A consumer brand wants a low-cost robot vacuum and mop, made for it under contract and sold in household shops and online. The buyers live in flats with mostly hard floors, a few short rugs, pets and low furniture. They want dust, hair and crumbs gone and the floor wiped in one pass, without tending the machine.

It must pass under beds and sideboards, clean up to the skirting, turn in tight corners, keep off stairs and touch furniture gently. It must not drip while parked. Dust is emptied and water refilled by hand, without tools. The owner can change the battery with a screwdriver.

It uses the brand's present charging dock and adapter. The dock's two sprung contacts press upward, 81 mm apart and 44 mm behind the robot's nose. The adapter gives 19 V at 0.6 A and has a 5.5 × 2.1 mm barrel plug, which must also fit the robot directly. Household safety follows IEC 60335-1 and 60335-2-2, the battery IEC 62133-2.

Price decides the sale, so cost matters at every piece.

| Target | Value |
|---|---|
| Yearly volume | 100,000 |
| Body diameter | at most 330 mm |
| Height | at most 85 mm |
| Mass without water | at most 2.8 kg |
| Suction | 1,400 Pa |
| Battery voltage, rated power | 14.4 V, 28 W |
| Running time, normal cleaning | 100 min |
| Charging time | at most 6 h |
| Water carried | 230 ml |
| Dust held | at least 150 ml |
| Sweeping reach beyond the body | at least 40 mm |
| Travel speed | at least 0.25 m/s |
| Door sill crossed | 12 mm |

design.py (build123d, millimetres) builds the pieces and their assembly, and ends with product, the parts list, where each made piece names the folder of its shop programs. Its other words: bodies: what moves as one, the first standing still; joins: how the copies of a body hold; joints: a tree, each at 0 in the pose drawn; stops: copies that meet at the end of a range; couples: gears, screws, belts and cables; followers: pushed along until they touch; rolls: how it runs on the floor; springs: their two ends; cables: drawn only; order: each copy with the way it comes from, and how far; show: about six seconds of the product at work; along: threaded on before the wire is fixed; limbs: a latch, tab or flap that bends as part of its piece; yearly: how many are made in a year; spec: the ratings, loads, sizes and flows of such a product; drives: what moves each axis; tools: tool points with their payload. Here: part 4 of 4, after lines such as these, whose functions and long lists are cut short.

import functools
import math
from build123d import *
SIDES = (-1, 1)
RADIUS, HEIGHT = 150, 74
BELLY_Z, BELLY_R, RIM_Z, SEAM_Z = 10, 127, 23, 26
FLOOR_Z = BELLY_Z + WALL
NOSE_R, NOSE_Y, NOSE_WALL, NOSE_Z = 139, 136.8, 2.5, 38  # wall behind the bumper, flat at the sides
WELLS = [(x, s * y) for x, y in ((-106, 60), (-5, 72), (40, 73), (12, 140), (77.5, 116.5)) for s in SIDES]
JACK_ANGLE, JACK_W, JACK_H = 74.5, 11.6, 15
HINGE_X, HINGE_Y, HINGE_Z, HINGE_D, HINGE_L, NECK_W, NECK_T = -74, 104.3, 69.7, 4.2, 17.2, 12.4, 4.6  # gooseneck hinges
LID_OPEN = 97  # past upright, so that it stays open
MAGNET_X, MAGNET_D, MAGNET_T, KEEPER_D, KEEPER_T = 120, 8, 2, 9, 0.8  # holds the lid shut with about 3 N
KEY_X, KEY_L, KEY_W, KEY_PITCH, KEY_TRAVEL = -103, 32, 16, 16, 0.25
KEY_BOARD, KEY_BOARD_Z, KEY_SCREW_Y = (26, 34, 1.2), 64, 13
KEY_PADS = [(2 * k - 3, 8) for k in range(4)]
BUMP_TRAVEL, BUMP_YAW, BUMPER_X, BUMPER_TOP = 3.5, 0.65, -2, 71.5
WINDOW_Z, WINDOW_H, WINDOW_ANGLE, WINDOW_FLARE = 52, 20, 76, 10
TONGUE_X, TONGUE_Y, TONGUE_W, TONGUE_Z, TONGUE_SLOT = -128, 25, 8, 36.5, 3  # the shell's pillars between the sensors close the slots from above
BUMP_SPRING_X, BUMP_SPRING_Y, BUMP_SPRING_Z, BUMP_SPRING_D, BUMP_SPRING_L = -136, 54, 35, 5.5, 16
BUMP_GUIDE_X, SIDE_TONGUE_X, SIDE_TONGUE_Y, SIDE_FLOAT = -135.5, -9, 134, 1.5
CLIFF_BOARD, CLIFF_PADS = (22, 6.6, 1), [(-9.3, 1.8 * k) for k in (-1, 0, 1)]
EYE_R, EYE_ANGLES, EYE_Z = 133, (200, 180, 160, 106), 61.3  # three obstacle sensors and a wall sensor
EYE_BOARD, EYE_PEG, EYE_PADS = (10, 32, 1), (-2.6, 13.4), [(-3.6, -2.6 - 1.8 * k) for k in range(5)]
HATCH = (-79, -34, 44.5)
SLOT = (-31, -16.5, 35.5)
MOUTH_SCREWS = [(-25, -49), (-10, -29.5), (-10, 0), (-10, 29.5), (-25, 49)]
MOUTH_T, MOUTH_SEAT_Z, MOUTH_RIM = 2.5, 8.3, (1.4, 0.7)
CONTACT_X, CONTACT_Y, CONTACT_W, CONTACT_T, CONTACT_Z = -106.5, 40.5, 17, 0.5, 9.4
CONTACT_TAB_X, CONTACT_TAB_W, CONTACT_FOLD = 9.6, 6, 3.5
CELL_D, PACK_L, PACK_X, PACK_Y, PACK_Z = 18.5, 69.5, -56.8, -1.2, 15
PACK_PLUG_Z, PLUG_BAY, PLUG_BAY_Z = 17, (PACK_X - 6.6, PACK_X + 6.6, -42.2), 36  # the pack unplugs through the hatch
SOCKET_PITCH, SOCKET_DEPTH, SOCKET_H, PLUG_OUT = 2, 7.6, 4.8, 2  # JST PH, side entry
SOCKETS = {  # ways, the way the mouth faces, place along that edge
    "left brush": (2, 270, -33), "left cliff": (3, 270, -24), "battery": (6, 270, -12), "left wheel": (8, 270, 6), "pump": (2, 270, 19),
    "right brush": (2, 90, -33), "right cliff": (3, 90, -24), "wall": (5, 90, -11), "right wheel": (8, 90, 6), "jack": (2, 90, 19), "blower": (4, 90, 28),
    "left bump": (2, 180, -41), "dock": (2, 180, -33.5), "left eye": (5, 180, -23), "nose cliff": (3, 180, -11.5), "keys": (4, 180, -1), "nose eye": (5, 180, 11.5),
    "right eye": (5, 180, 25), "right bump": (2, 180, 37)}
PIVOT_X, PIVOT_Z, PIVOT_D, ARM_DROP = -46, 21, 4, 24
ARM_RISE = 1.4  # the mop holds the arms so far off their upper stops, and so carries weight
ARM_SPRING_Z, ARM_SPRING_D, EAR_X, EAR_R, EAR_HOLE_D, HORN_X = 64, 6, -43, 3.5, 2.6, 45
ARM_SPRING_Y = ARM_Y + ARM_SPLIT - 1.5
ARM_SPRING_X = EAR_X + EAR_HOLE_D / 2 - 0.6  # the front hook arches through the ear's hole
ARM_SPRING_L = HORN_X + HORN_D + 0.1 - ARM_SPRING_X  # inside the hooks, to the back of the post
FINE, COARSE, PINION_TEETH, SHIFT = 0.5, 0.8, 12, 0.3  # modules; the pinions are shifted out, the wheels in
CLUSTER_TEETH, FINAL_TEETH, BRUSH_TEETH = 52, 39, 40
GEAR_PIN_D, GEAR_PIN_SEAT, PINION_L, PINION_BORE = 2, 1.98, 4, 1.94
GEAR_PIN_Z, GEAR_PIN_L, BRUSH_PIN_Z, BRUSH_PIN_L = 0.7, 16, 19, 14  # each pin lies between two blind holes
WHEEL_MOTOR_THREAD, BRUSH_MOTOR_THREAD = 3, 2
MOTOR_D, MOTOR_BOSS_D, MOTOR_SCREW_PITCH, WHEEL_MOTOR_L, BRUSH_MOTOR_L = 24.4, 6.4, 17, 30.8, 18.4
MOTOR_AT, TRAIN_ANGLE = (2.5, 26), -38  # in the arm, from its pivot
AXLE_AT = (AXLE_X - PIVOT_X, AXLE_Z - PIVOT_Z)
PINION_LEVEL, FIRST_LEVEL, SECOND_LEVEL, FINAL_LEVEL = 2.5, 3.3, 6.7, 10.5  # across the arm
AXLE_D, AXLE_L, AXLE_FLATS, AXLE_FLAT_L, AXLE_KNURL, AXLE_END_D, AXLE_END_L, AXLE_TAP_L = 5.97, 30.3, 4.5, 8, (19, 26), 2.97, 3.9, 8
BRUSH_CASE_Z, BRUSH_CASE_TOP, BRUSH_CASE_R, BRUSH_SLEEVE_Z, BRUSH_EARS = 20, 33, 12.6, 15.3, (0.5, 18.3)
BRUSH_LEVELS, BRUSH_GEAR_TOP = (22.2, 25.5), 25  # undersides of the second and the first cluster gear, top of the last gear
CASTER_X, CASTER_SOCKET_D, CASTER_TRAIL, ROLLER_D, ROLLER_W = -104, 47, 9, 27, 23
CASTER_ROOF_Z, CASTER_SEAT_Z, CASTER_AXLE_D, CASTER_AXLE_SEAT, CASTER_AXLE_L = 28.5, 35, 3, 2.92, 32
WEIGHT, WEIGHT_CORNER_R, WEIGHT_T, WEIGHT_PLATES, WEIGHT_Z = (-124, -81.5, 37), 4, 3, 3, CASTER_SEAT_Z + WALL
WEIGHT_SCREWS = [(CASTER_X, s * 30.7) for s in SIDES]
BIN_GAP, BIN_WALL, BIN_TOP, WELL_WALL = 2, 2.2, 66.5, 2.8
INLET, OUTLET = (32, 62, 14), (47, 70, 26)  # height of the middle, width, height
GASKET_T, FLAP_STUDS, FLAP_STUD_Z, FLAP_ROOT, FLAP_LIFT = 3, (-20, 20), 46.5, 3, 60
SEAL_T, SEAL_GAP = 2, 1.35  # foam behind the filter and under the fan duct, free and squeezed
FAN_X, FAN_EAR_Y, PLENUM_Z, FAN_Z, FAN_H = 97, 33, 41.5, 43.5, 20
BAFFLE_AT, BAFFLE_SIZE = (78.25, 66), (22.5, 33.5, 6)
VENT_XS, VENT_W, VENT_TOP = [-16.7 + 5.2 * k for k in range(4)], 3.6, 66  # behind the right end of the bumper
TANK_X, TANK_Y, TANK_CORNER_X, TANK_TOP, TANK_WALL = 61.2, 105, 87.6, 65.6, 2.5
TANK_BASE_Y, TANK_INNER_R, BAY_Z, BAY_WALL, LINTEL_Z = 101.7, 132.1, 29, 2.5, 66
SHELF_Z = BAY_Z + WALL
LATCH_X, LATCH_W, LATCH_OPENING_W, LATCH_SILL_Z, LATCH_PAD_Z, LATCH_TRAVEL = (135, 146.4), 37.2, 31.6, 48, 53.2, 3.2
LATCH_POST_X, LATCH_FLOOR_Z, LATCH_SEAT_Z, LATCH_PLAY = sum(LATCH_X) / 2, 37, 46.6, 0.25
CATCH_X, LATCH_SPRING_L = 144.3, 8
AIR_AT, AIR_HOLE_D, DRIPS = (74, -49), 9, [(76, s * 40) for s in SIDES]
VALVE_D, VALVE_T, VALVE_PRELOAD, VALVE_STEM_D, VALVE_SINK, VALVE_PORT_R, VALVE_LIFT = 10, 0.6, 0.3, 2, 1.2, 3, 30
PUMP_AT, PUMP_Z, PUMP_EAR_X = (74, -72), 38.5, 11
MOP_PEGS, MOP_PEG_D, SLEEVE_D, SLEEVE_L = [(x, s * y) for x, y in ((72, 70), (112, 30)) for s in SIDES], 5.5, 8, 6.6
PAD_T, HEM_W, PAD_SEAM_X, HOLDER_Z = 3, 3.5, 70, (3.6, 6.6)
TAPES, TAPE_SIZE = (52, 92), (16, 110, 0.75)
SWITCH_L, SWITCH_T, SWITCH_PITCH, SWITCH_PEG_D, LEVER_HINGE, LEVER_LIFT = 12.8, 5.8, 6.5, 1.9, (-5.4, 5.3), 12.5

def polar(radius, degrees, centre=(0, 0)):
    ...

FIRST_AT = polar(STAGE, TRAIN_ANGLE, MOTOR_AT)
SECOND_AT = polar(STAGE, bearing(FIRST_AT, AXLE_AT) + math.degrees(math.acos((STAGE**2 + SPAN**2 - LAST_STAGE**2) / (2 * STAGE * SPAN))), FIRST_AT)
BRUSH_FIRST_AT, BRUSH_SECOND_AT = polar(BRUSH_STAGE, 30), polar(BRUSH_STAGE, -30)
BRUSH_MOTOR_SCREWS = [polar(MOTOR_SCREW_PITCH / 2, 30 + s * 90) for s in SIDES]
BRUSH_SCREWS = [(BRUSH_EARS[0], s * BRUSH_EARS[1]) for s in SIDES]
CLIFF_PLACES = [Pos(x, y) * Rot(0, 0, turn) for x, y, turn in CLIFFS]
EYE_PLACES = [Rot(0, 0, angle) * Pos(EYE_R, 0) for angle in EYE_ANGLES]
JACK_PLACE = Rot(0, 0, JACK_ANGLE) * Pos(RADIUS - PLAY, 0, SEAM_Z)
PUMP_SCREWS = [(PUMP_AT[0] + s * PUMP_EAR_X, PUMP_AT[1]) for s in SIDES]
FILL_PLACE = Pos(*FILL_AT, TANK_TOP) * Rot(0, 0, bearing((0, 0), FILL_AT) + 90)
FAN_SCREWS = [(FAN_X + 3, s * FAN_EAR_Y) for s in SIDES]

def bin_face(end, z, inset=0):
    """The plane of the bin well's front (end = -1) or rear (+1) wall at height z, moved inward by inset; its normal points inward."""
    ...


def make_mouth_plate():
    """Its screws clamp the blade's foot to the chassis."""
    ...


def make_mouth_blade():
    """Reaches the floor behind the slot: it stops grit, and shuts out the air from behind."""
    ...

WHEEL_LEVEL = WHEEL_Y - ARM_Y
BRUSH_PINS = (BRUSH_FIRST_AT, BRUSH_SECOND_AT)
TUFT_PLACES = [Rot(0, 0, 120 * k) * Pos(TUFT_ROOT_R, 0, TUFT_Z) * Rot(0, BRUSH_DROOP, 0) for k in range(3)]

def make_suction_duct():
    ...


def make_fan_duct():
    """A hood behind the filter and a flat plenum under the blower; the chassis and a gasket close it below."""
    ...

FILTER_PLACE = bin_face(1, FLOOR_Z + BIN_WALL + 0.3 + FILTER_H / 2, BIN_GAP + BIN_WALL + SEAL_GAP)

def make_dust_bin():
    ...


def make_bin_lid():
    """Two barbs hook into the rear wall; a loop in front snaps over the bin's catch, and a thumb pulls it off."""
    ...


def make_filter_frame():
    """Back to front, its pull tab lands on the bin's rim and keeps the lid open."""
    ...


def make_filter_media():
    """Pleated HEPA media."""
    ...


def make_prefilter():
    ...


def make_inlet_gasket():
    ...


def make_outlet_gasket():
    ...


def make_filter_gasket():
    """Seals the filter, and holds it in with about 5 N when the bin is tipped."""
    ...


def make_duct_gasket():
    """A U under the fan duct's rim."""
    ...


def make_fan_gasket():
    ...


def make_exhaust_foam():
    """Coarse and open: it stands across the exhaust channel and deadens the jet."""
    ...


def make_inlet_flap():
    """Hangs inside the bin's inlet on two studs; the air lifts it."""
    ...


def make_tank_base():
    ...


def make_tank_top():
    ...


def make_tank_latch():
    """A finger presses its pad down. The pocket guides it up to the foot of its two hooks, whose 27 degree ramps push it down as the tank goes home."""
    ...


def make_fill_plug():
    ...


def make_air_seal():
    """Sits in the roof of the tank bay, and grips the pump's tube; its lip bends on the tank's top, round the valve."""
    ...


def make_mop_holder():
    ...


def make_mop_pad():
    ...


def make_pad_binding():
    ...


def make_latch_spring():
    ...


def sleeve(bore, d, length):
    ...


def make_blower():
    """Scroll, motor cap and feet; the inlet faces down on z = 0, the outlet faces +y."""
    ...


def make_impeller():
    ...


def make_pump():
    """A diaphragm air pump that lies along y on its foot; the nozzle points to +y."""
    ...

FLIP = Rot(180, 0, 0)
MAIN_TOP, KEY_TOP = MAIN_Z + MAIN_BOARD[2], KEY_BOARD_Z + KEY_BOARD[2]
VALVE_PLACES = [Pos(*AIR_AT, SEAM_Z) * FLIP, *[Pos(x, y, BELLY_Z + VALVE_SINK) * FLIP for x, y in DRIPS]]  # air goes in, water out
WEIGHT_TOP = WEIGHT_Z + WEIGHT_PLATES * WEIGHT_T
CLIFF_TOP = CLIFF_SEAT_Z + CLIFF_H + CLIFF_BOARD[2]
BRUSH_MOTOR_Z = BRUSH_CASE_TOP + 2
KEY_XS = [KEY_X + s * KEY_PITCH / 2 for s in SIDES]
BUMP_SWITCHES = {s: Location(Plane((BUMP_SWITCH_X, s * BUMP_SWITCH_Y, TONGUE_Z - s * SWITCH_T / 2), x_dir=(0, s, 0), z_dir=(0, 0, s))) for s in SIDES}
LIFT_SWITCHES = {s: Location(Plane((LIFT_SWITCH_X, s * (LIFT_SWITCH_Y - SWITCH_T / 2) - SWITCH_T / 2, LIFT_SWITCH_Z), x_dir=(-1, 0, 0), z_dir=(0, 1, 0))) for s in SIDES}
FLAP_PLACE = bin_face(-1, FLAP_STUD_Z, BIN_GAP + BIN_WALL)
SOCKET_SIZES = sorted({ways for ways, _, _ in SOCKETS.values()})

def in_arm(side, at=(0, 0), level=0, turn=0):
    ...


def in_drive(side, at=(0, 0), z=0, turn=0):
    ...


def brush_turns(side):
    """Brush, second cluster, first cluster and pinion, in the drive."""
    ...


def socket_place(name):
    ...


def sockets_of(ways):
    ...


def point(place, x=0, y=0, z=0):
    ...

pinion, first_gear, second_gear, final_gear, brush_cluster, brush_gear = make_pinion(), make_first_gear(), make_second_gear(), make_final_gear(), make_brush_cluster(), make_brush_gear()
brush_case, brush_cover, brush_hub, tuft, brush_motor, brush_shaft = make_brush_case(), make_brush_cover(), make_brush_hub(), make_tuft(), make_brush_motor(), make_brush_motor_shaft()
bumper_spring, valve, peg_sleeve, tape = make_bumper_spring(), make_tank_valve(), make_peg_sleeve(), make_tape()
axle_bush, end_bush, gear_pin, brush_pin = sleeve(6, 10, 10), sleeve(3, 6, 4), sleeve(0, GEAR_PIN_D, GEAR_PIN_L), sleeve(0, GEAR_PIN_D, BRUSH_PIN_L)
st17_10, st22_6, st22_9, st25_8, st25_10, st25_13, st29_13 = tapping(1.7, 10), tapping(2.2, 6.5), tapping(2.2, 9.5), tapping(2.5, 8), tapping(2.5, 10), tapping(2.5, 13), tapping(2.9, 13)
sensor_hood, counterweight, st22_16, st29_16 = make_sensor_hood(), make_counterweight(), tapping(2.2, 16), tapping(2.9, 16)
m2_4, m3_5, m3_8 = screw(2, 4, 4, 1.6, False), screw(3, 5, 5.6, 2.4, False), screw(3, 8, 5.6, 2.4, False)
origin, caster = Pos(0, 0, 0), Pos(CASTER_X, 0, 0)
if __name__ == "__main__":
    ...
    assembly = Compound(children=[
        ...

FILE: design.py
        *[Pos(x, y, WEIGHT_TOP) * st29_16 for x, y in WEIGHT_SCREWS],  # Counterweight screw
        *[in_drive(s) * brush_case for s in SIDES],  # Brush case
        *[in_drive(s) * brush_cover for s in SIDES],  # Brush cover
        *[in_drive(s, at, BRUSH_MOTOR_Z) * st25_13 for s in SIDES for at in BRUSH_SCREWS],  # Brush drive screw
        *[in_drive(s, z=BRUSH_MOTOR_Z, turn=30) * FLIP * brush_motor for s in SIDES],  # Brush motor
        *[in_drive(s, z=BRUSH_MOTOR_Z) * FLIP * brush_shaft for s in SIDES],  # Brush motor shaft
        *[in_drive(s, at, BRUSH_CASE_TOP) * FLIP * m2_4 for s in SIDES for at in BRUSH_MOTOR_SCREWS],  # Brush motor screw
        *[in_drive(s, z=BRUSH_MOTOR_Z - 2.3, turn=brush_turns(s)[3]) * FLIP * pinion for s in SIDES],  # Brush pinion
        *[in_drive(s, BRUSH_FIRST_AT, BRUSH_LEVELS[1] + 6.1, brush_turns(s)[2]) * FLIP * brush_cluster for s in SIDES],  # First brush cluster
        *[in_drive(s, BRUSH_SECOND_AT, BRUSH_LEVELS[0] + 6.1, brush_turns(s)[1]) * FLIP * brush_cluster for s in SIDES],  # Second brush cluster
        *[in_drive(s, at, BRUSH_PIN_Z) * brush_pin for s in SIDES for at in BRUSH_PINS],  # Brush gear pin
        *[in_drive(s, turn=brush_turns(s)[0]) * brush_gear for s in SIDES],  # Brush gear
        *[in_drive(s, turn=brush_turns(s)[0]) * brush_hub for s in SIDES],  # Brush hub
        *[in_drive(s, turn=brush_turns(s)[0]) * place * tuft for s in SIDES for place in TUFT_PLACES],  # Bristle tuft
        origin * make_mouth_plate(),  # Mouth plate-1
        origin * make_mouth_blade(),  # Mouth blade-1
        origin * make_suction_duct(),  # Suction duct-1
        *[Pos(x, y, MOUTH_SEAT_Z) * FLIP * st25_10 for x, y in MOUTH_SCREWS],  # Mouth screw
        origin * make_dust_bin(),  # Dust bin-1
        origin * make_bin_lid(),  # Bin lid-1
        Location(FLAP_PLACE) * make_inlet_flap(),  # Inlet flap-1
        Location(bin_face(-1, INLET[0], BIN_GAP - GASKET_T)) * make_inlet_gasket(),  # Inlet gasket-1
        Location(bin_face(1, OUTLET[0], BIN_GAP - GASKET_T)) * make_outlet_gasket(),  # Outlet gasket-1
        Location(FILTER_PLACE) * make_filter_frame(),  # Filter frame-1
        Location(FILTER_PLACE) * Pos(0, 0, -SEAL_T) * make_filter_gasket(),  # Filter gasket-1
        Location(FILTER_PLACE) * Pos(0, 0, 2) * make_filter_media(),  # Filter media-1
        Location(FILTER_PLACE) * Pos(0, 0, 9) * make_prefilter(),  # Pre-filter-1
        origin * make_fan_duct(),  # Fan duct-1
        Pos(0, 0, SHELF_Z) * make_duct_gasket(),  # Duct gasket-1
        Pos(FAN_X, 0, PLENUM_Z) * make_fan_gasket(),  # Fan gasket-1
        Pos(FAN_X, 0, FAN_Z) * make_blower(),  # Blower-1
        Pos(FAN_X, 0, FAN_Z) * make_impeller(),  # Blower impeller-1
        Pos(*BAFFLE_AT, SHELF_Z + BAFFLE_SIZE[1] / 2) * Rot(-90, 0, 0) * make_exhaust_foam(),  # Exhaust foam-1
        *[Pos(x, y, FAN_Z + 2) * st25_13 for x, y in FAN_SCREWS],  # Blower screw
        Pos(*PUMP_AT, PUMP_Z) * make_pump(),  # Pump-1
        *[Pos(x, y, PUMP_Z + 2) * st25_8 for x, y in PUMP_SCREWS],  # Pump screw
        Pos(*AIR_AT, BAY_Z) * make_air_seal(),  # Air seal-1
        origin * make_tank_base(),  # Tank base-1
        origin * make_tank_top(),  # Tank top-1
        *[place * valve for place in VALVE_PLACES],  # Tank valve
        FILL_PLACE * make_fill_plug(),  # Fill plug-1
        origin * make_tank_latch(),  # Tank latch-1
        Pos(LATCH_POST_X, 0, LATCH_FLOOR_Z) * make_latch_spring(),  # Latch spring-1
        Pos(LATCH_POST_X, 0, LATCH_SEAT_Z + 0.1) * sleeve(2.7, 6, 0.5),  # Latch washer-1
        Pos(LATCH_POST_X, 0, LATCH_SEAT_Z + 0.6) * st22_6,  # Latch screw-1
        *[Pos(x, y, BELLY_Z + 0.2) * peg_sleeve for x, y in MOP_PEGS],  # Peg sleeve
        origin * make_mop_holder(),  # Mop holder-1
        *[Pos(x, 0, PAD_T + TAPE_SIZE[2]) * tape for x in TAPES],  # Hook tape
        *[Pos(x, 0, PAD_T) * tape for x in TAPES],  # Loop tape
        origin * make_mop_pad(),  # Mop pad-1
        origin * make_pad_binding(),  # Pad binding-1
    ])


# The product

UP, DOWN, FORE, AFT = [0, 0, 1], [0, 0, -1], [-1, 0, 0], [1, 0, 0]
HANDS = (("left", -1, 1), ("right", 1, 2))  # word, side, number of its copies
BLACK, GLOSS, MATT, SMOKE, WHITE, NYLON, FOAM = "#232427 plastic", "#0c0c0e plastic", "#3b3c3f plastic", "#3d5560 clear plastic", "white plastic", "#e6dfc8 plastic", "#2c2c2c foam"


def made(name, material, finish, folder=None, **more):
    return {name: {"folder": folder or name.lower().replace(" ", "_").replace("-", ""), "material": material, "finish": finish, **more}}


def bought(name, what, material=None, finish=None, grams=None, **more):
    return {name: {"bought": what, **{k: v for k, v in (("material", material), ("finish", finish), ("grams", grams)) if v}, **more}}


def motor_threads(d, pitch):
    return [{"male": False, "d": d, "pitch": pitch, "from": [0, s * MOTOR_SCREW_PITCH / 2, 0], "to": [0, s * MOTOR_SCREW_PITCH / 2, -4]} for s in SIDES]


def copies(name, count, group=1):
    """The copies of a piece; group 2 gives the next as many."""
    return [f"{name}-{count * (group - 1) + k + 1}" for k in range(count)]


def each(number, *names):
    return [f"{name}-{number}" for name in names]


def socket_copy(name):
    return f"Socket {SOCKETS[name][0]}-way-{sockets_of(SOCKETS[name][0]).index(name) + 1}"


def put(what, way=None, travel=30, **more):
    return {"put": [what] if isinstance(what, str) else what, **({"from": way, "travel": travel} if way else {}), **more}


def group(name, *steps):
    return {"group": name, "steps": list(steps)}


def hinge(name, on, moves, at, axis, **more):
    return {"name": name, "type": "hinge", "on": on, "moves": moves, "at": at, "axis": axis, **more}


def slide(name, on, moves, at, axis, travel, **more):
    return {"name": name, "type": "slide", "on": on, "moves": moves, "at": at, "axis": axis, "range": [0, travel], **more}


def mesh(follows, drive, teeth, between):
    return {"follows": follows, "drive": drive, "ratio": -teeth / PINION_TEETH, "between": between}


WHEEL_MOTOR = "brushed DC motor 370, 12 V, 6000 rpm, 2.6 mN m rated, 14 mN m and 0.9 A at stall, with Hall encoder"
BRUSH_MOTOR = "brushed DC motor 310, 12 V, 6000 rpm, 0.9 mN m rated, 4 mN m and 0.3 A at stall"
BLOWER = "brushless blower motor with impeller, scroll and driver, 14.4 V 15 W, 20000 rpm, 1400 Pa"  # 47 m/s at the impeller's rim, and a pressure number of 0.53
MICROSWITCH = "subminiature microswitch with lever, 13 x 6, 3 A"
TACT = "tactile switch 6 x 6 x 7.3, surface mount, square head, 1.6 N"
TAPE = "hook-and-loop tape, 16 wide"
PIECES = [
    *[made(name, "ABS", BLACK) for name in ("Chassis", "Bumper strip", "Battery hatch", "Mouth plate", "Left carrier", "Right carrier", "Suction duct", "Fan duct", "Mop holder", "Wheel hub", "Cliff housing", "Sensor hood")],
    made("Upper shell", "PC-ABS", BLACK), made("Bumper", "PC-ABS", BLACK), made("Front panel", "PC-ABS", MATT), made("Lid", "PC-ABS", MATT), made("Key", "PC", "#55565a plastic"),
    made("Bumper window", "PC", GLOSS), made("Cliff pane", "PC", GLOSS), made("Rub strip", "rubber EPDM", "black rubber"), made("Mouth blade", "rubber EPDM", "black rubber"),
    *[made(f"{hand} gear {part}", "PA6-GF30", GLOSS) for hand in ("Left", "Right") for part in ("case", "cover")],
    made("Wheel pinion", "PA6", NYLON, "pinion"), made("Brush pinion", "PA6", NYLON, "pinion"),
    made("First gear", "acetal (POM)", WHITE), made("Second gear", "PA6", NYLON), made("Final gear", "acetal (POM)", WHITE),
    made("First brush cluster", "acetal (POM)", WHITE, "brush_cluster"), made("Second brush cluster", "acetal (POM)", WHITE, "brush_cluster"), made("Brush gear", "PA6", NYLON),
    made("Brush case", "acetal (POM)", BLACK), made("Brush cover", "ABS V0", "#e2b71c plastic"), made("Brush hub", "TPU", GLOSS),
    made("Axle", "stainless steel 303", "stainless steel", threads=[{"male": False, "d": 3, "pitch": 0.5, "from": [0, 0, 0], "to": [0, 0, AXLE_TAP_L]}]),
    made("Tyre", "TPE", "#b4b6b9 plastic"), made("Pivot pin", "bolt steel 23MnB4", "zinc steel"), made("Caster stem", "cold-heading steel C10C", "zinc steel"),
    made("Caster cup", "acetal (POM)", GLOSS), made("Caster roller", "PA6", BLACK), made("Charging pad", "brass C260", "nickel", set=True), made("Counterweight", "galvanised steel DX51D", "zinc steel"),
    made("Arm spring", "stainless steel 304", "stainless steel"), made("Bumper spring", "stainless steel 304", "stainless steel"), made("Latch spring", "stainless steel 304", "stainless steel"),
    made("Dust bin", "ABS", SMOKE), made("Bin lid", "ABS", SMOKE), made("Filter frame", "ABS", "#2f7fc1 plastic"), made("Inlet flap", "silicone", "#9a9da1 rubber"),
    *[made(name, "foam", FOAM) for name in ("Pre-filter", "Inlet gasket", "Outlet gasket", "Filter gasket", "Duct gasket", "Fan gasket", "Exhaust foam", "Battery foam")],
    made("Tank base", "ABS", SMOKE), made("Tank top", "ABS", SMOKE), made("Tank latch", "acetal (POM)", GLOSS),
    *[made(name, "silicone", "#9a9da1 rubber") for name in ("Fill plug", "Tank valve", "Air seal", "Peg sleeve")], made("Mop pad", "fabric", "#a9cbf2 fabric"),
    *[made(name, "FR4", "green") for name in ("Main board", "Key board", "Obstacle board", "Cliff board")],
    bought("Wheel motor", WHEEL_MOTOR, "steel", "zinc steel", 52, threads=motor_threads(WHEEL_MOTOR_THREAD, 0.5)), bought("Wheel motor shaft", WHEEL_MOTOR, "steel", "steel", 1.1),
    bought("Encoder board", WHEEL_MOTOR, "FR4", "green plastic", 1.5), bought("Encoder magnet", WHEEL_MOTOR, "ferrite", "dark grey plastic", 2),
    bought("Brush motor", BRUSH_MOTOR, "steel", "zinc steel", 28, threads=motor_threads(BRUSH_MOTOR_THREAD, 0.4)), bought("Brush motor shaft", BRUSH_MOTOR, "steel", "steel", 0.6),
    bought("Blower", BLOWER, "PBT-GF30", BLACK, 105), bought("Blower impeller", BLOWER, "PBT-GF30", WHITE, 25),
    bought("Pump", "diaphragm air pump, 5 V 0.6 W", "ABS", WHITE, 20),
    bought("Battery", "lithium-ion battery pack, 4 x 18650, 14.4 V 3350 mAh, with protection board, thermistor and socket", "lithium-ion cells", "#2a62c4 plastic", 210),
    bought("Charging jack", "DC barrel socket 5.5 x 2.1, 24 V 2 A", "PBT-GF30", GLOSS, 3),
    *[bought(f"Socket {ways}-way", f"JST PH side-entry socket with plug, {ways} ways, 2 A a contact", "PA6", WHITE, round(0.15 * ways, 2)) for ways in SOCKET_SIZES],
    *[bought(f"{kind} switch", MICROSWITCH, "pbt", "black plastic", 0.5) for kind in ("Bump", "Lift")],
    *[bought(f"{kind} switch lever", MICROSWITCH, "stainless steel 301", "stainless steel", 0.1) for kind in ("Bump", "Lift")],
    bought("Key switch", TACT, "pa6", "black plastic", 0.25), bought("Key switch plunger", TACT, "pom", "grey plastic", 0.05),
    bought("Axle bush", "sintered bronze bush 6 x 10 x 10", "sintered bronze", "bronze", 3.3), bought("End bush", "sintered bronze bush 3 x 6 x 4", "sintered bronze", "bronze", 0.6),
    bought("Bristle tuft", "tuft of nylon bristles, 60 long", "PA6", "#6f7072 plastic", 0.4, flexible=True), bought("Filter media", "pleated HEPA media", "paper", WHITE, 3),
    bought("Hook tape", TAPE, "fabric", "black fabric", 0.6), bought("Loop tape", TAPE, "fabric", "white fabric", 0.6), bought("Pad binding", "binding tape", "fabric", "#b9d4f6 fabric", 2),
    bought("Gear pin", f"ISO2338 {GEAR_PIN_D}x{GEAR_PIN_L}"), bought("Brush gear pin", f"ISO2338 {GEAR_PIN_D}x{BRUSH_PIN_L}"), bought("Caster axle", f"axle pin {CASTER_AXLE_D} x {CASTER_AXLE_L}, knurled at one end", "stainless steel 303", "stainless steel", 1.8),
    bought("Lid magnet", f"MAGNET {MAGNET_D}x{MAGNET_T}"), bought("Lid keeper", "ISO7089 M4", finish="zinc steel"),
    bought("Pivot clip", "DIN6799 3.2"), bought("Caster clip", "DIN6799 3.2"), bought("Latch washer", "ISO7089 M2.5", finish="stainless steel"),
    *[bought(f"{name} screw", "TAPPING 2.2x6.5") for name in ("Key board", "Cliff board", "Main board", "Strip", "Latch", "Panel")],
    bought("Obstacle board screw", "TAPPING 2.2x16"), bought("Counterweight screw", "TAPPING 2.9x16"),
    *[bought(f"{kind} switch screw", "TAPPING 1.7x10") for kind in ("Bump", "Lift")],
    *[bought(f"{name} screw", "TAPPING 2.5x8") for name in ("Hatch", "Carrier", "Pump")], bought("Mouth screw", "TAPPING 2.5x10"),
    *[bought(f"{name} screw", "TAPPING 2.5x13") for name in ("Brush drive", "Blower")], bought("Case screw", "TAPPING 2.2x9.5"), bought("Shell screw", "TAPPING 2.9x13"),
    bought("Wheel motor screw", "ISO7045 M3x5"), bought("Brush motor screw", "ISO7045 M2x4"), bought("Wheel screw", "ISO7045 M3x8"),
]

bodies = {
    "frame": ["Chassis-1"],
    "lid": ["Lid-1", "Lid keeper-1"],
    "bumper": [*each(1, "Bumper", "Bumper window", "Rub strip", "Bumper strip"), *copies("Strip screw", 6)],
    "caster": each(1, "Caster cup", "Caster stem", "Caster clip", "Caster axle"),
    "roller": ["Caster roller-1"],
    "impeller": ["Blower impeller-1"],
    "bin": each(1, "Dust bin", "Bin lid", "Inlet flap", "Inlet gasket", "Outlet gasket", "Filter frame", "Filter gasket", "Filter media", "Pre-filter"),
    "tank": [*each(1, "Tank base", "Tank top", "Fill plug", "Latch washer", "Latch screw", "Latch spring", "Mop holder", "Mop pad", "Pad binding"), *copies("Tank valve", 3), *copies("Peg sleeve", 4), *copies("Hook tape", 2), *copies("Loop tape", 2)],
    "latch": ["Tank latch-1"],
}
joints = [
    {"name": "bumper", "type": "turn-slide", "on": "frame", "moves": "bumper", "at": [BUMP_GUIDE_X, 0, TONGUE_Z], "axis": AFT, "about": UP,
     "range": {"slide": [0, BUMP_TRAVEL], "turn": [-BUMP_YAW, BUMP_YAW]}, "after": {"bumper.slide": BUMP_TRAVEL / 2}},
    hinge("caster swivel", "frame", "caster", [CASTER_X, 0, CASTER_SEAT_Z], UP),
    hinge("caster roller", "caster", "roller", [CASTER_X + CASTER_TRAIL, 0, ROLLER_D / 2], [0, -1, 0]),
    hinge("blower", "frame", "impeller", [FAN_X, 0, FAN_Z + FAN_H], DOWN),
    hinge("lid", "frame", "lid", [HINGE_X, 0, HINGE_Z], [0, -1, 0], range=[0, LID_OPEN], holds_by="hand"),  # the magnet holds it shut, and its weight open
    slide("bin", "frame", "bin", [26, 0, FLOOR_Z], UP, 70, comes_out=True, holds_by="hand", after={"lid": LID_OPEN}),  # once home, its two gaskets grip it
    slide("latch", "tank", "latch", [LATCH_POST_X, 0, LATCH_PAD_Z], DOWN, LATCH_TRAVEL),
    slide("tank", "frame", "tank", [TANK_X, 0, SEAM_Z], AFT, 100, comes_out=True, after={"latch": LATCH_TRAVEL}),
]
stops = [
    {"joint": "bumper.slide", "at": 0, "between": ["Bumper strip-1", "Chassis-1"]}, {"joint": "bumper.slide", "at": BUMP_TRAVEL, "between": ["Bumper-1", "Chassis-1"]},
    # The open lid bears about 15 N at its edge against the stop; the robot tips over its nose at about 11 N
    {"joint": "lid", "at": 0, "between": ["Lid-1", "Upper shell-1"]}, {"joint": "lid", "at": LID_OPEN, "between": ["Lid-1", "Front panel-1"]},
    {"joint": "bin", "at": 0, "between": ["Dust bin-1", "Chassis-1"]}, {"joint": "tank", "at": 0, "between": ["Tank top-1", "Chassis-1"]},
    {"joint": "latch", "at": 0, "between": ["Tank latch-1", "Latch washer-1"]}, {"joint": "latch", "at": LATCH_TRAVEL, "between": ["Tank latch-1", "Tank top-1"]},
]
joins = [
    ["Lid magnet-1", "Upper shell-1", "glue"], ["Lid keeper-1", "Lid-1", "glue"], ["Bumper window-1", "Bumper-1", "glue"], ["Rub strip-1", "Bumper-1", "glue"],
    *[[housing, "Chassis-1", "glue"] for housing in copies("Cliff housing", 3)], *[[socket_copy(name), "Main board-1", "solder"] for name in SOCKETS],
    ["Battery foam-1", "Battery hatch-1", "glue"], ["Caster stem-1", "Caster cup-1", "press"], ["Caster axle-1", "Caster cup-1", "press"], ["Caster clip-1", "Caster stem-1", "snap"],
    ["Bin lid-1", "Dust bin-1", "snap"], ["Inlet flap-1", "Dust bin-1", "snap"], ["Inlet gasket-1", "Dust bin-1", "glue"], ["Outlet gasket-1", "Dust bin-1", "glue"],
    ["Filter gasket-1", "Filter frame-1", "glue"], ["Duct gasket-1", "Chassis-1", "glue"],
    ["Filter media-1", "Filter frame-1", "glue"], ["Pre-filter-1", "Filter frame-1", "press"], ["Fan gasket-1", "Fan duct-1", "glue"], ["Exhaust foam-1", "Chassis-1", "glue"],
    ["Air seal-1", "Chassis-1", "press"], ["Tank top-1", "Tank base-1", "weld"], ["Fill plug-1", "Tank top-1", "snap"],
    ["Tank valve-1", "Tank top-1", "snap"], ["Tank valve-2", "Tank base-1", "snap"], ["Tank valve-3", "Tank base-1", "snap"],
    *[[peg_sleeve, other, "press"] for peg_sleeve in copies("Peg sleeve", 4) for other in ("Tank base-1", "Mop holder-1")],
    ["Pad binding-1", "Mop pad-1", "sew"],
]
springs = [{"copy": "Latch spring-1", "from": ["tank", [LATCH_POST_X, 0, LATCH_FLOOR_Z]], "to": ["latch", [LATCH_POST_X, 0, LATCH_FLOOR_Z + LATCH_SPRING_L]]}]
# Balance: without the mop the centre of mass lies 16 ahead of the axle dry, and 5 ahead with a full tank.
# With the mop on, each sprung arm puts 7.5 N on its tyre, and caster and pad share the rest: the pad carries about 3 N dry and 6 N full
drives = [{"joint": "blower", "by": ["Blower-1", "Blower impeller-1"], "rated": 0.0055, "peak": 0.012, "speed": 120000}]
couples, followers, modules = [], [], []

for hand, s, n in HANDS:
    case, cover, carrier = (f"{hand.capitalize()} {part}-1" for part in ("gear case", "gear cover", "carrier"))
    out, inboard, rolling, arm, key_name = [0, s, 0], [0, -s, 0], [0, -1, 0], f"{hand} arm", ("start key", "dock key")[n - 1]
    bodies |= {
        arm: [case, cover, *each(n, "Wheel motor", "Encoder board", "Axle bush", "End bush"), *copies("Case screw", 3, n), *copies("Wheel motor screw", 2, n), *copies("Gear pin", 2, n)],
        f"{hand} wheel": each(n, "Wheel hub", "Tyre", "Axle", "Final gear", "Wheel screw"),
        f"{hand} second gear": each(n, "Second gear"), f"{hand} first gear": each(n, "First gear"),
        f"{hand} wheel rotor": each(n, "Wheel motor shaft", "Encoder magnet", "Wheel pinion"),
        f"{hand} brush": [*each(n, "Brush gear", "Brush hub"), *copies("Bristle tuft", 3, n)],
        f"{hand} second cluster": each(n, "Second brush cluster"), f"{hand} first cluster": each(n, "First brush cluster"),
        f"{hand} brush rotor": each(n, "Brush motor shaft", "Brush pinion"),
        f"{hand} bump lever": each(n, "Bump switch lever"), f"{hand} lift lever": each(n, "Lift switch lever"), key_name: each(n, "Key", "Key switch plunger"),
    }
    joints += [
        hinge(arm, "frame", arm, point(in_arm(s)), [0, 1, 0], range=[-ARM_RISE, ARM_DROP], lifted=True),
        *[hinge(f"{hand} {name}", arm, f"{hand} {name}", point(in_arm(s, at, level)), rolling)
          for name, at, level in (("wheel", AXLE_AT, WHEEL_LEVEL), ("second gear", SECOND_AT, SECOND_LEVEL), ("first gear", FIRST_AT, FIRST_LEVEL), ("wheel rotor", MOTOR_AT, 0))],
        *[hinge(f"{hand} {name}", "frame", f"{hand} {name}", point(in_drive(s, at, z)), [0, 0, s])
          for name, at, z in (("brush", (0, 0), BRUSH_CASE_Z), ("second cluster", BRUSH_SECOND_AT, BRUSH_LEVELS[0]), ("first cluster", BRUSH_FIRST_AT, BRUSH_LEVELS[1]), ("brush rotor", (0, 0), BRUSH_MOTOR_Z))],
        hinge(f"{hand} bump lever", "frame", f"{hand} bump lever", point(BUMP_SWITCHES[s], *LEVER_HINGE, SWITCH_T / 2), [0, 0, -s], range=[0, 10.5]),
        hinge(f"{hand} lift lever", "frame", f"{hand} lift lever", point(LIFT_SWITCHES[s], *LEVER_HINGE, SWITCH_T / 2), [0, -1, 0], range=[0, 10.5]),
        slide(key_name, "frame", key_name, [KEY_XS[n - 1], 0, KEY_TOP + 2], DOWN, KEY_TRAVEL, holds_by=each(n, "Key switch", "Key switch plunger")),
    ]
    stops += [
        {"joint": arm, "at": -ARM_RISE, "between": [case, "Chassis-1"]}, {"joint": arm, "at": ARM_DROP, "between": [case, carrier]},
        *[{"joint": key_name, "at": end, "between": each(n, "Key switch plunger", "Key switch")} for end in (0, KEY_TRAVEL)],
    ]
    couples += [
        mesh(f"{hand} second gear", f"{hand} wheel", FINAL_TEETH, each(n, "Second gear", "Final gear")),
        mesh(f"{hand} first gear", f"{hand} second gear", CLUSTER_TEETH, each(n, "First gear", "Second gear")),
        mesh(f"{hand} wheel rotor", f"{hand} first gear", CLUSTER_TEETH, each(n, "Wheel pinion", "First gear")),
        mesh(f"{hand} second cluster", f"{hand} brush", BRUSH_TEETH, each(n, "Second brush cluster", "Brush gear")),
        mesh(f"{hand} first cluster", f"{hand} second cluster", BRUSH_TEETH, each(n, "First brush cluster", "Second brush cluster")),
        mesh(f"{hand} brush rotor", f"{hand} first cluster", BRUSH_TEETH, each(n, "Brush pinion", "First brush cluster")),
    ]
    followers += [{"joint": f"{hand} bump lever", "between": [f"Bump switch lever-{n}", "Bumper-1"], "toward": -1},
                  {"joint": f"{hand} lift lever", "between": each(n, "Lift switch lever", "Wheel motor"), "toward": -1}]
    drives += [  # motor torque x ratio x 0.73 for three spur stages; a wheel's peak is that at its bridge's limit of 0.7 A
        {"joint": f"{hand} wheel", "by": each(n, "Wheel motor", "Wheel motor shaft"), "rated": 0.115, "peak": 0.48, "speed": 515},
        {"joint": f"{hand} brush", "by": each(n, "Brush motor", "Brush motor shaft"), "rated": 0.024, "peak": 0.1, "speed": 840},
    ]
    springs += [
        {"copy": f"Arm spring-{n}", "from": [arm, [ARM_SPRING_X, s * ARM_SPRING_Y, ARM_SPRING_Z]], "to": ["frame", [ARM_SPRING_X + ARM_SPRING_L, s * ARM_SPRING_Y, ARM_SPRING_Z]]},
        {"copy": f"Bumper spring-{n}", "from": ["bumper", [BUMP_SPRING_X, s * BUMP_SPRING_Y, BUMP_SPRING_Z]], "to": ["frame", [BUMP_SPRING_X + BUMP_SPRING_L, s * BUMP_SPRING_Y, BUMP_SPRING_Z]]},
    ]
    joins += [
        [f"Axle bush-{n}", case, "press"], [f"End bush-{n}", cover, "press"], *[[pin, case, "press"] for pin in copies("Gear pin", 2, n)],
        [*each(n, "Wheel pinion", "Wheel motor shaft"), "press"], [*each(n, "Final gear", "Axle"), "press"], [*each(n, "Tyre", "Wheel hub"), "overmould"],
        [*each(n, "Pivot clip", "Pivot pin"), "snap"],
        *[[pin, f"Brush case-{n}", "press"] for pin in copies("Brush gear pin", 2, n)], [*each(n, "Brush pinion", "Brush motor shaft"), "press"],
        [*each(n, "Brush hub", "Brush gear"), "snap"], *[[f"Brush hub-{n}", tuft_copy, "overmould"] for tuft_copy in copies("Bristle tuft", 3, n)],
        [f"Charging pad-{n}", "Chassis-1", "stake"],  # its tabs are folded over
        [f"Key switch-{n}", "Key board-1", "solder"], [*each(n, "Key", "Key switch plunger"), "press"],
        [f"Hook tape-{n}", "Mop holder-1", "glue"], [f"Loop tape-{n}", "Mop pad-1", "sew"],
    ]
    modules += [
        group(f"{hand} axle", put(f"Axle-{n}"), put(f"Final gear-{n}", out, 15)),
        group(f"{hand} cover", put(cover), put(f"End bush-{n}", inboard, 10)),
        group(f"{hand} wheel", put(f"Wheel hub-{n}"), put(f"Tyre-{n}", out, 25)),
        group(f"{hand} carrier", put(carrier), put(each(n, "Lift switch", "Lift switch lever"), out, 12), put(f"Lift switch screw-{n}", out, 20)),
        group(f"{hand} wheel module", put(case), put([f"Axle bush-{n}", *copies("Gear pin", 2, n)], out, 20),
              put(each(n, "Wheel motor", "Wheel motor shaft", "Encoder board", "Encoder magnet"), inboard, 15), put(copies("Wheel motor screw", 2, n), out, 20),
              *[put(copy, out, 20) for copy in each(n, "Wheel pinion", "First gear", "Second gear")], put(f"@{hand} axle", out, 35), put(f"@{hand} cover", out, 12),
              put(copies("Case screw", 3, n), out, 18), put(f"@{hand} wheel", inboard, 50), put(f"Wheel screw-{n}", inboard, 18),
              put(f"@{hand} carrier", DOWN, 35), put(f"Pivot pin-{n}", out, 40), put(f"Pivot clip-{n}", FORE, 22)),
        group(f"{hand} brush motor", put(f"Brush cover-{n}"), put(each(n, "Brush motor", "Brush motor shaft"), UP, 12), put(copies("Brush motor screw", 2, n), DOWN, 12), put(f"Brush pinion-{n}", DOWN, 10)),
        group(f"{hand} brush drive", put(f"Brush case-{n}"), put(copies("Brush gear pin", 2, n), UP, 20),
              *[put(copy, UP, 30) for copy in each(n, "Brush gear", "Second brush cluster", "First brush cluster")], put(f"@{hand} brush motor", UP, 12)),
        group(f"{hand} brush", put(copies("Bristle tuft", 3, n)), put(f"Brush hub-{n}", UP, 20)),
    ]

BIN_REAR = list(bin_face(1, BIN_TOP).z_dir)
order = [
    *modules,
    *[group(f"cliff sensor {n}", put(f"Cliff housing-{n}"), put(f"Cliff board-{n}", UP, 10), put(f"Cliff board screw-{n}", UP, 12)) for n in (1, 2, 3)],
    group("caster", put("Caster cup-1"), put("Caster stem-1", DOWN, 45), put("Caster roller-1", DOWN, 25), put("Caster axle-1", [0, 1, 0], 45)),
    group("main board", put("Main board-1"), put([socket_copy(name) for name in SOCKETS], UP, 10)),
    group("key board", put("Key board-1"), *[put(each(n, "Key switch", "Key switch plunger"), UP, 10) for n in (1, 2)]),
    group("lid", put("Lid-1"), put("Lid keeper-1", DOWN, 10)),
    group("top", put("Upper shell-1"), put("@key board", DOWN, 60), put(copies("Key board screw", 2), DOWN, 60), put(copies("Obstacle board", 4), DOWN, 55),
          put(copies("Sensor hood", 4), DOWN, 55), put(copies("Obstacle board screw", 4), DOWN, 60),
          put("Key-1", UP, 10), put("Key-2", UP, 10), put("Lid magnet-1", UP, 10), put("@lid", UP, 30), put("Front panel-1", UP, 10), put(copies("Panel screw", 6), DOWN, 60)),
    group("bumper", put("Bumper-1"), put("Bumper window-1", FORE, 130), put("Rub strip-1", FORE, 130), put(copies("Bumper spring", 2), AFT, 20)),
    group("tank top", put("Tank top-1"), put("Tank valve-1", DOWN, 10)),
    group("tank", put("Tank base-1"), put("@tank top", UP, 10), put(["Tank valve-2", "Tank valve-3", *copies("Peg sleeve", 4)], DOWN, 10), put("Fill plug-1", UP, 10),
          *[put(copy, UP, 35) for copy in each(1, "Latch spring", "Tank latch", "Latch washer", "Latch screw")]),
    group("pad", put("Mop pad-1"), put("Pad binding-1", DOWN, 10), put(copies("Loop tape", 2), UP, 10)),
    group("mop", put("Mop holder-1"), put(copies("Hook tape", 2), DOWN, 10), put("@pad", DOWN, 10)),
    group("filter", put("Filter frame-1"), put("Filter media-1", BIN_REAR, 25), put("Pre-filter-1", BIN_REAR, 15), put("Filter gasket-1", [-v for v in BIN_REAR], 10)),
    group("bin", put("Dust bin-1"), put("Inlet flap-1", path=[[8, 0, 0], [0, 0, 50]]), put("Inlet gasket-1", FORE, 10), put("Outlet gasket-1", AFT, 10), put("@filter", UP, 60), put("Bin lid-1", UP, 15)),
    group("mouth", put("Mouth plate-1"), put("Mouth blade-1", UP, 12)),
    group("hatch", put("Battery hatch-1"), put("Battery foam-1", UP, 10)),
    put("Chassis-1"),
    put(copies("Charging pad", 2), DOWN, 15),
    put(copies("Cliff pane", 6), UP, 55), *[put(f"@cliff sensor {n}", UP, 55) for n in (1, 2, 3)],
    *[put(each(n, "Bump switch", "Bump switch lever"), UP, 40) for n in (1, 2)], put(copies("Bump switch screw", 2), UP, 40),
    put("@caster", DOWN, 45), put("Caster clip-1", path=[[-9, 0, 0], [0, 0, 30]]),
    *[put(plate, UP, 35) for plate in copies("Counterweight", WEIGHT_PLATES)], put(copies("Counterweight screw", 2), UP, 40),
    put("Suction duct-1", UP, 60), put("@mouth", DOWN, 10), put(copies("Mouth screw", 5), DOWN, 15),
    *[step for hand, _, n in HANDS for step in (
        put(f"@{hand} brush drive", UP, 65), put(copies("Brush drive screw", 2, n), UP, 50),
        put(f"@{hand} wheel module", DOWN, 70), put(copies("Carrier screw", 3, n), DOWN, 25), put(f"Arm spring-{n}", UP, 15))],
    put("Duct gasket-1", UP, 40), put("Fan duct-1", UP, 40), put("Fan gasket-1", UP, 30), put(each(1, "Blower", "Blower impeller"), UP, 30), put(copies("Blower screw", 2), UP, 40), put("Exhaust foam-1", UP, 40),
    put("Air seal-1", UP, 45), put("Pump-1", UP, 35), put(copies("Pump screw", 2), UP, 40), put("Charging jack-1", UP, 45),
    put("@main board", UP, 15), put(copies("Main board screw", 4), UP, 20),
    put("@tank", AFT, 100), put("@top", UP, 65), put(copies("Shell screw", len(WELLS)), DOWN, 70),
    put("@bin", UP, 70, aside={copy: [0, 0, 150] for copy in bodies["lid"]}),
    put("@bumper", FORE, 150), put("Bumper strip-1", DOWN, 30), put(copies("Strip screw", 6), DOWN, 35),
    put("Battery-1", DOWN, 55), put("@hatch", turn={"at": [0, -HATCH[2] - 0.3, FLOOR_Z], "axis": AFT, "angle": -20}, path=[[0, 4, -2], [0, 0, -20]]), put(copies("Hatch screw", 2), DOWN, 20),
    put("@left brush", DOWN, 20), put("@right brush", DOWN, 20), put("@mop", DOWN, 20),
]


def cable(d, colour, start, leave, points, end, arrive, body="frame"):
    """A lead through the points; it leaves and arrives in the given directions, and its end rides on body."""
    way = [start, *points, end]
    headings = [leave, *[(Vector(c) - Vector(b)).normalized() + (Vector(b) - Vector(a)).normalized() for a, b, c in zip(way, way[1:], way[2:])], arrive]
    on = ["frame"] * (len(way) - 1) + [body]
    return {"d": d, "finish": f"{colour} rubber", "through": [[b, list(p), [round(v, 3) for v in Vector(h).normalized()]] for b, p, h in zip(on, way, headings)]}


def lead(name, d, colours, points, ends, arrive, side=1, first=0, body="frame"):
    """Cores that run side by side from a plug on the main board, beginning at its contact first, each to its own end."""
    place, colours = socket_place(name), colours.split()
    starts = [point(place, PLUG_OUT, SOCKET_PITCH * (first + k - (SOCKETS[name][0] - 1) / 2), SOCKET_H / 2) for k in range(len(colours))]
    way = [Vector(starts[0]), *[Vector(x, side * y, z) for x, y, z in points], Vector(ends[0])]
    abreast = [(Vector(starts[1]) - Vector(starts[0])).normalized()]
    for before, after in zip(way, way[2:]):
        heading = (after - before).normalized()
        abreast.append((abreast[-1] - heading * abreast[-1].dot(heading)).normalized())
    return [cable(d, colour, starts[k], (*polar(1, SOCKETS[name][1]), 0), [[round(v, 2) for v in p + n * d * (k - (len(colours) - 1) / 2)] for p, n in zip(way[1:-1], abreast[1:])], ends[k], arrive, body)
            for k, colour in enumerate(colours)]


def eye_pads(number, z):
    return [point(EYE_PLACES[number] * Pos(0, 0, EYE_Z) * FLIP, *pad, z) for pad in EYE_PADS]


def cliff_pads(number):
    return [point(CLIFF_PLACES[number] * Pos(0, 0, CLIFF_TOP) * FLIP, *pad) for pad in CLIFF_PADS]


def contact_tab(side):
    return [CONTACT_X + CONTACT_TAB_X - 2.5, side * CONTACT_Y, FLOOR_Z + CONTACT_T]


# Supply rails
#   VIN   19 V 0.6 A from the dock's pads (plug "dock") or the jack (plug "jack"), through a diode each, to the charger U5 (16.8 V, 0.6 A: 5.6 hours and the taper),
#         which is off unless the controller turns it on
#   VM    14.4 V, 2 A working and 3.6 A at peak, from the pack (plug "battery", the only six-way one: two contacts a pole, the thermistor and one empty) through fuse F1
#         and the power latch Q7, which the start key closes and the controller holds
#   5V    0.6 A from the step-down converter U6, on VM or VIN: pump, buzzer, infrared emitters; 3V3 0.4 A from U7: controller, gyro, radio, encoders
# Loads and inputs
#   wheel motors, 0.9 A at stall: H-bridges U2 and U3 (good for 3.6 A, set to limit at 0.7 A), plugs "left wheel" and "right wheel", which also carry the encoder and the lift switch
#   brush motors, 0.3 A: switches Q1 and Q2 behind resettable fuses F2 and F3, plugs "left brush" and "right brush"; pump, 0.12 A: Q3, plug "pump"
#   blower, 1 A: its own driver, with speed command and speed output on plug "blower"
#   cliff sensors, obstacle and wall sensors, bump switches and keys: inputs of the controller U1, on the plugs of those names
#   no brakes and no emergency stop: the start key, a lift switch or a cliff sensor makes the controller cut all drives; if it hangs, its watchdog opens the power latch
PAIR, CLIFF_CORES, EYE_CORES = "red black", "orange yellow black", "red orange yellow green black"
cables = [
    *lead("battery", 1.4, "red red yellow black black", [(-60, -64, 56), (-59.5, -64.5, 42), (-59, -63, 31), (-58.5, -57, 26), (-58, -51.5, 31), (-57.5, -50, 39), (-57, -44.5, 44), (-57, -38.8, 39)],  # slack to draw the pack out and unplug it
          [[PACK_X + SOCKET_PITCH * k, PACK_Y - PACK_L / 2 - 2.2, PACK_PLUG_Z + SOCKET_DEPTH + PLUG_OUT] for k in range(-2, 3)], DOWN, first=1),
    *lead("pump", 1, PAIR, [(-22, -62.5, 62.5), (-5, -62.5, 62), (42, -62.5, 62), (60, -69, 62.5), (71, -86, 63)], [[PUMP_AT[0] + 1.5 * k, PUMP_AT[1] - 23, PUMP_Z + 17.1] for k in SIDES], DOWN),
    *lead("blower", 1.1, "red blue yellow black", [(-13, 62.5, 62.5), (42, 62.5, 62.5), (55, 63, 62.5), (66.5, 61, 62.5), (77, 55, 63), (83, 43, 66.2), (84, 28, 66.2)],
          [[*polar(15.6, 127 - 5 * k, (FAN_X, 0)), FAN_Z + FAN_H + 2.5] for k in range(4)], (1, -1.7, 0)),
    *lead("jack", 1.2, PAIR, [(-26, 63, 60), (-10, 62.5, 56), (40, 62.5, 56), (51, 65, 61), (53, 78, 62.5), (56, 97, 58), (56, 119, 55), (42, 131, 51)], [point(JACK_PLACE, -10, 2 * k, JACK_H) for k in SIDES], DOWN),
    cable(1.3, "red", point(socket_place("dock"), PLUG_OUT, -1, SOCKET_H / 2), FORE, [(-95, -36, 56), (-98, -41, 44)], contact_tab(-1), DOWN),
    cable(1.3, "black", point(socket_place("dock"), PLUG_OUT, 1, SOCKET_H / 2), FORE, [(-94, -33, 56), (-89, -22, 50), (-88, 20, 49.5), (-93, 38, 49.5), (-98, 42, 36)], contact_tab(1), DOWN),
    *lead("nose cliff", 0.8, CLIFF_CORES, [(-99, -14, 56), (-112, -17, 49.5), (-125, -16, 49), (-132, -11, 41)], cliff_pads(0), DOWN),
    # The leads of the top lie in loops, so that it can be held 80 above the chassis while they are plugged in
    *lead("wall", 0.8, EYE_CORES, [(-61, 63, 56), (-62, 63, 42), (-68, 59, 31), (-75, 58, 40), (-71, 64, 52), (-61, 76, 62), (-51.5, 95, 64.5), (-51.5, 109, 64.5), (-45.5, 118.5, 65.5)], eye_pads(3, 0), DOWN),
    *lead("keys", 0.8, "white grey blue black", [(-95, -1, 58), (-98, -10, 53), (-103, -22, 53), (-112, -24, 53), (-117, -14, 53), (-117, 14, 53), (-111, 23, 53), (-104, 20, 53), (-103, 11, 56)],
          [[KEY_X + x, y, KEY_BOARD_Z] for x, y in KEY_PADS], UP),
    *lead("nose eye", 0.8, EYE_CORES, [(-96, 13, 58), (-98, 26, 56), (-103, 40, 52), (-111, 43, 50), (-118, 36, 54), (-121, 22, 57), (-122, 8, 56), (-124, -3, 53)], eye_pads(1, EYE_BOARD[2]), UP),
    *lead("left eye", 0.8, EYE_CORES, [(-96, -25, 58), (-98, -39, 53), (-100, -47, 41), (-102, -47, 24), (-108, -46, 18), (-113, -46, 25), (-114, -47, 42), (-117, -49, 51)], eye_pads(0, EYE_BOARD[2]), UP),
    *lead("right eye", 0.8, EYE_CORES, [(-96, 27, 58), (-98, 39, 53), (-100, 47, 41), (-102, 47, 24), (-108, 46, 18), (-113, 45, 25), (-116, 43, 42), (-121, 40, 51)], eye_pads(2, EYE_BOARD[2]), UP),
    cable(4, "white", point(Pos(*PUMP_AT, PUMP_Z), 0, 10, 11.5), (0, 1, 0), [], [*AIR_AT, SHELF_Z + 4.5], DOWN),  # silicone air tube, 2 x 4
]
for hand, s, n in HANDS:
    cables += [
        # The two brush motors are alike, and are wired with opposite polarity, so that both brushes sweep inward
        *lead(f"{hand} brush", 1, PAIR, [(-82.5, 68, 63), (-84, 81, 63.5)], [point(in_drive(s, polar(-8.5 * k * s, 30), BRUSH_MOTOR_Z + BRUSH_MOTOR_L + 1.6)) for k in SIDES], DOWN, s),
        *lead(f"{hand} cliff", 0.8, CLIFF_CORES, [(-72, 67, 59), (-66, 81, 47), (-63, 100, 42), (-61, 114, 42), (-57, 121, 42), (-53.5, 124, 41.5), (-47, 125.5, 39)], cliff_pads(n), DOWN, s),
        *lead(f"{hand} wheel", 1, "red black orange brown yellow green", [(-46, 63, 55), (-46, 55, 47), (-46, 47, 39), (-46, 55, 31), (-46, 63, 35)],
              [point(in_arm(s, (MOTOR_AT[0] - 1.1 * s * (k - 2.5), MOTOR_AT[1] - 10.3), -WHEEL_MOTOR_L - 3)) for k in range(6)], (0, s, 0), s, body=f"{hand} arm"),
        *lead(f"{hand} wheel", 0.8, "blue white", [(-38, 61.5, 55), (-37, 57, 42), (-38, 61, 28), (-39, 70, 19), (-36, 76.5, 16)],
              [point(LIFT_SWITCHES[s], 5.08 * k, -5, SWITCH_T / 2) for k in (0, -1)], UP, s, 6),  # to the normally open and the common terminal
        *lead(f"{hand} bump", 0.8, "white grey", [(-95, 41 - 2 * s, 58), (-92, 52, 53), (-77, 68, 52), (-64, 80, 53), (-60, 97, 51), (-62, 107, 46)],
              [point(BUMP_SWITCHES[s], 5.08 * k, -4.5, SWITCH_T / 2) for k in (-1, 0)], DOWN, s),
    ]

WORKING = {"left brush": 1440, "right brush": 1440, "blower": 7200}
product = {
    "name": "Robot vacuum and mop",
    "yearly": 100000,
    "pieces": {name: entry for piece in PIECES for name, entry in piece.items()},
    "bodies": bodies, "joins": joins, "joints": joints, "stops": stops, "couples": couples, "followers": followers, "springs": springs, "drives": drives, "cables": cables, "order": order,
    "rolls": {"along": FORE, "wheels": [["left wheel", "Tyre-1"], ["right wheel", "Tyre-2"], ["caster roller", "Caster roller-1"]]},
    "limbs": [{"name": "inlet flap", "of": "Inlet flap-1", "box": [[-INLET[1] / 2 - 3, -30, -0.1], [INLET[1] / 2 + 3, -FLAP_ROOT, 1]], "at": point(Location(FLAP_PLACE), 0, -FLAP_ROOT, 0.4), "axis": [0, -1, 0], "range": [0, FLAP_LIFT]},
              {"name": "drip valve", "of": "Tank valve-2", "box": [[1.7, -VALVE_D, -1], [VALVE_D, VALVE_D, 2]], "at": point(VALVE_PLACES[1], 1.7, 0, 1), "axis": [0, 1, 0], "range": [0, VALVE_LIFT]}],
    "tools": [{"on": "Tank base-1", "at": [105, 0, SEAM_Z], "payload_kg": 0.23}],
    "show": [
        {"move": {"roll": 250, **WORKING}, "seconds": 2.5, "steady": True},
        {"move": {"bumper.slide": BUMP_TRAVEL}, "seconds": 0.2},
        {"move": {"roll": 120, "bumper.slide": 0, "caster swivel": 180, **{name: 1.5 * turn for name, turn in WORKING.items()}}, "seconds": 1.3, "steady": True},
        {"move": {"lid": LID_OPEN, "latch": LATCH_TRAVEL}, "seconds": 0.8},
        {"move": {"bin": 60, "tank": 70}, "seconds": 1},
        {"move": {"bin": 0, "tank": 0}, "seconds": 0.8},
        {"move": {"lid": 0, "latch": 0}, "seconds": 0.6},
    ],
    "spec": {"size": [None, None, HEIGHT], "grams": 2500, "volts": 14.4, "watts": 28, "run_hours": 1.67,
             "flows": [{"of": "air", "bar": 0.014, "in": [sum(SLOT[:2]) / 2, 0, BELLY_Z + 2], "out": [VENT_XS[2], NOSE_Y, WINDOW_Z], "open": {"inlet flap": FLAP_LIFT}, "bore": 6},
                       {"of": "water", "bar": 0.03, "in": [100, 0, 20], "out": point(VALVE_PLACES[1], VALVE_D / 2 + 0.5, 0, 1), "open": {"drip valve": VALVE_LIFT}, "shut": {"drip valve": 0}, "bore": 0.8}]},
}
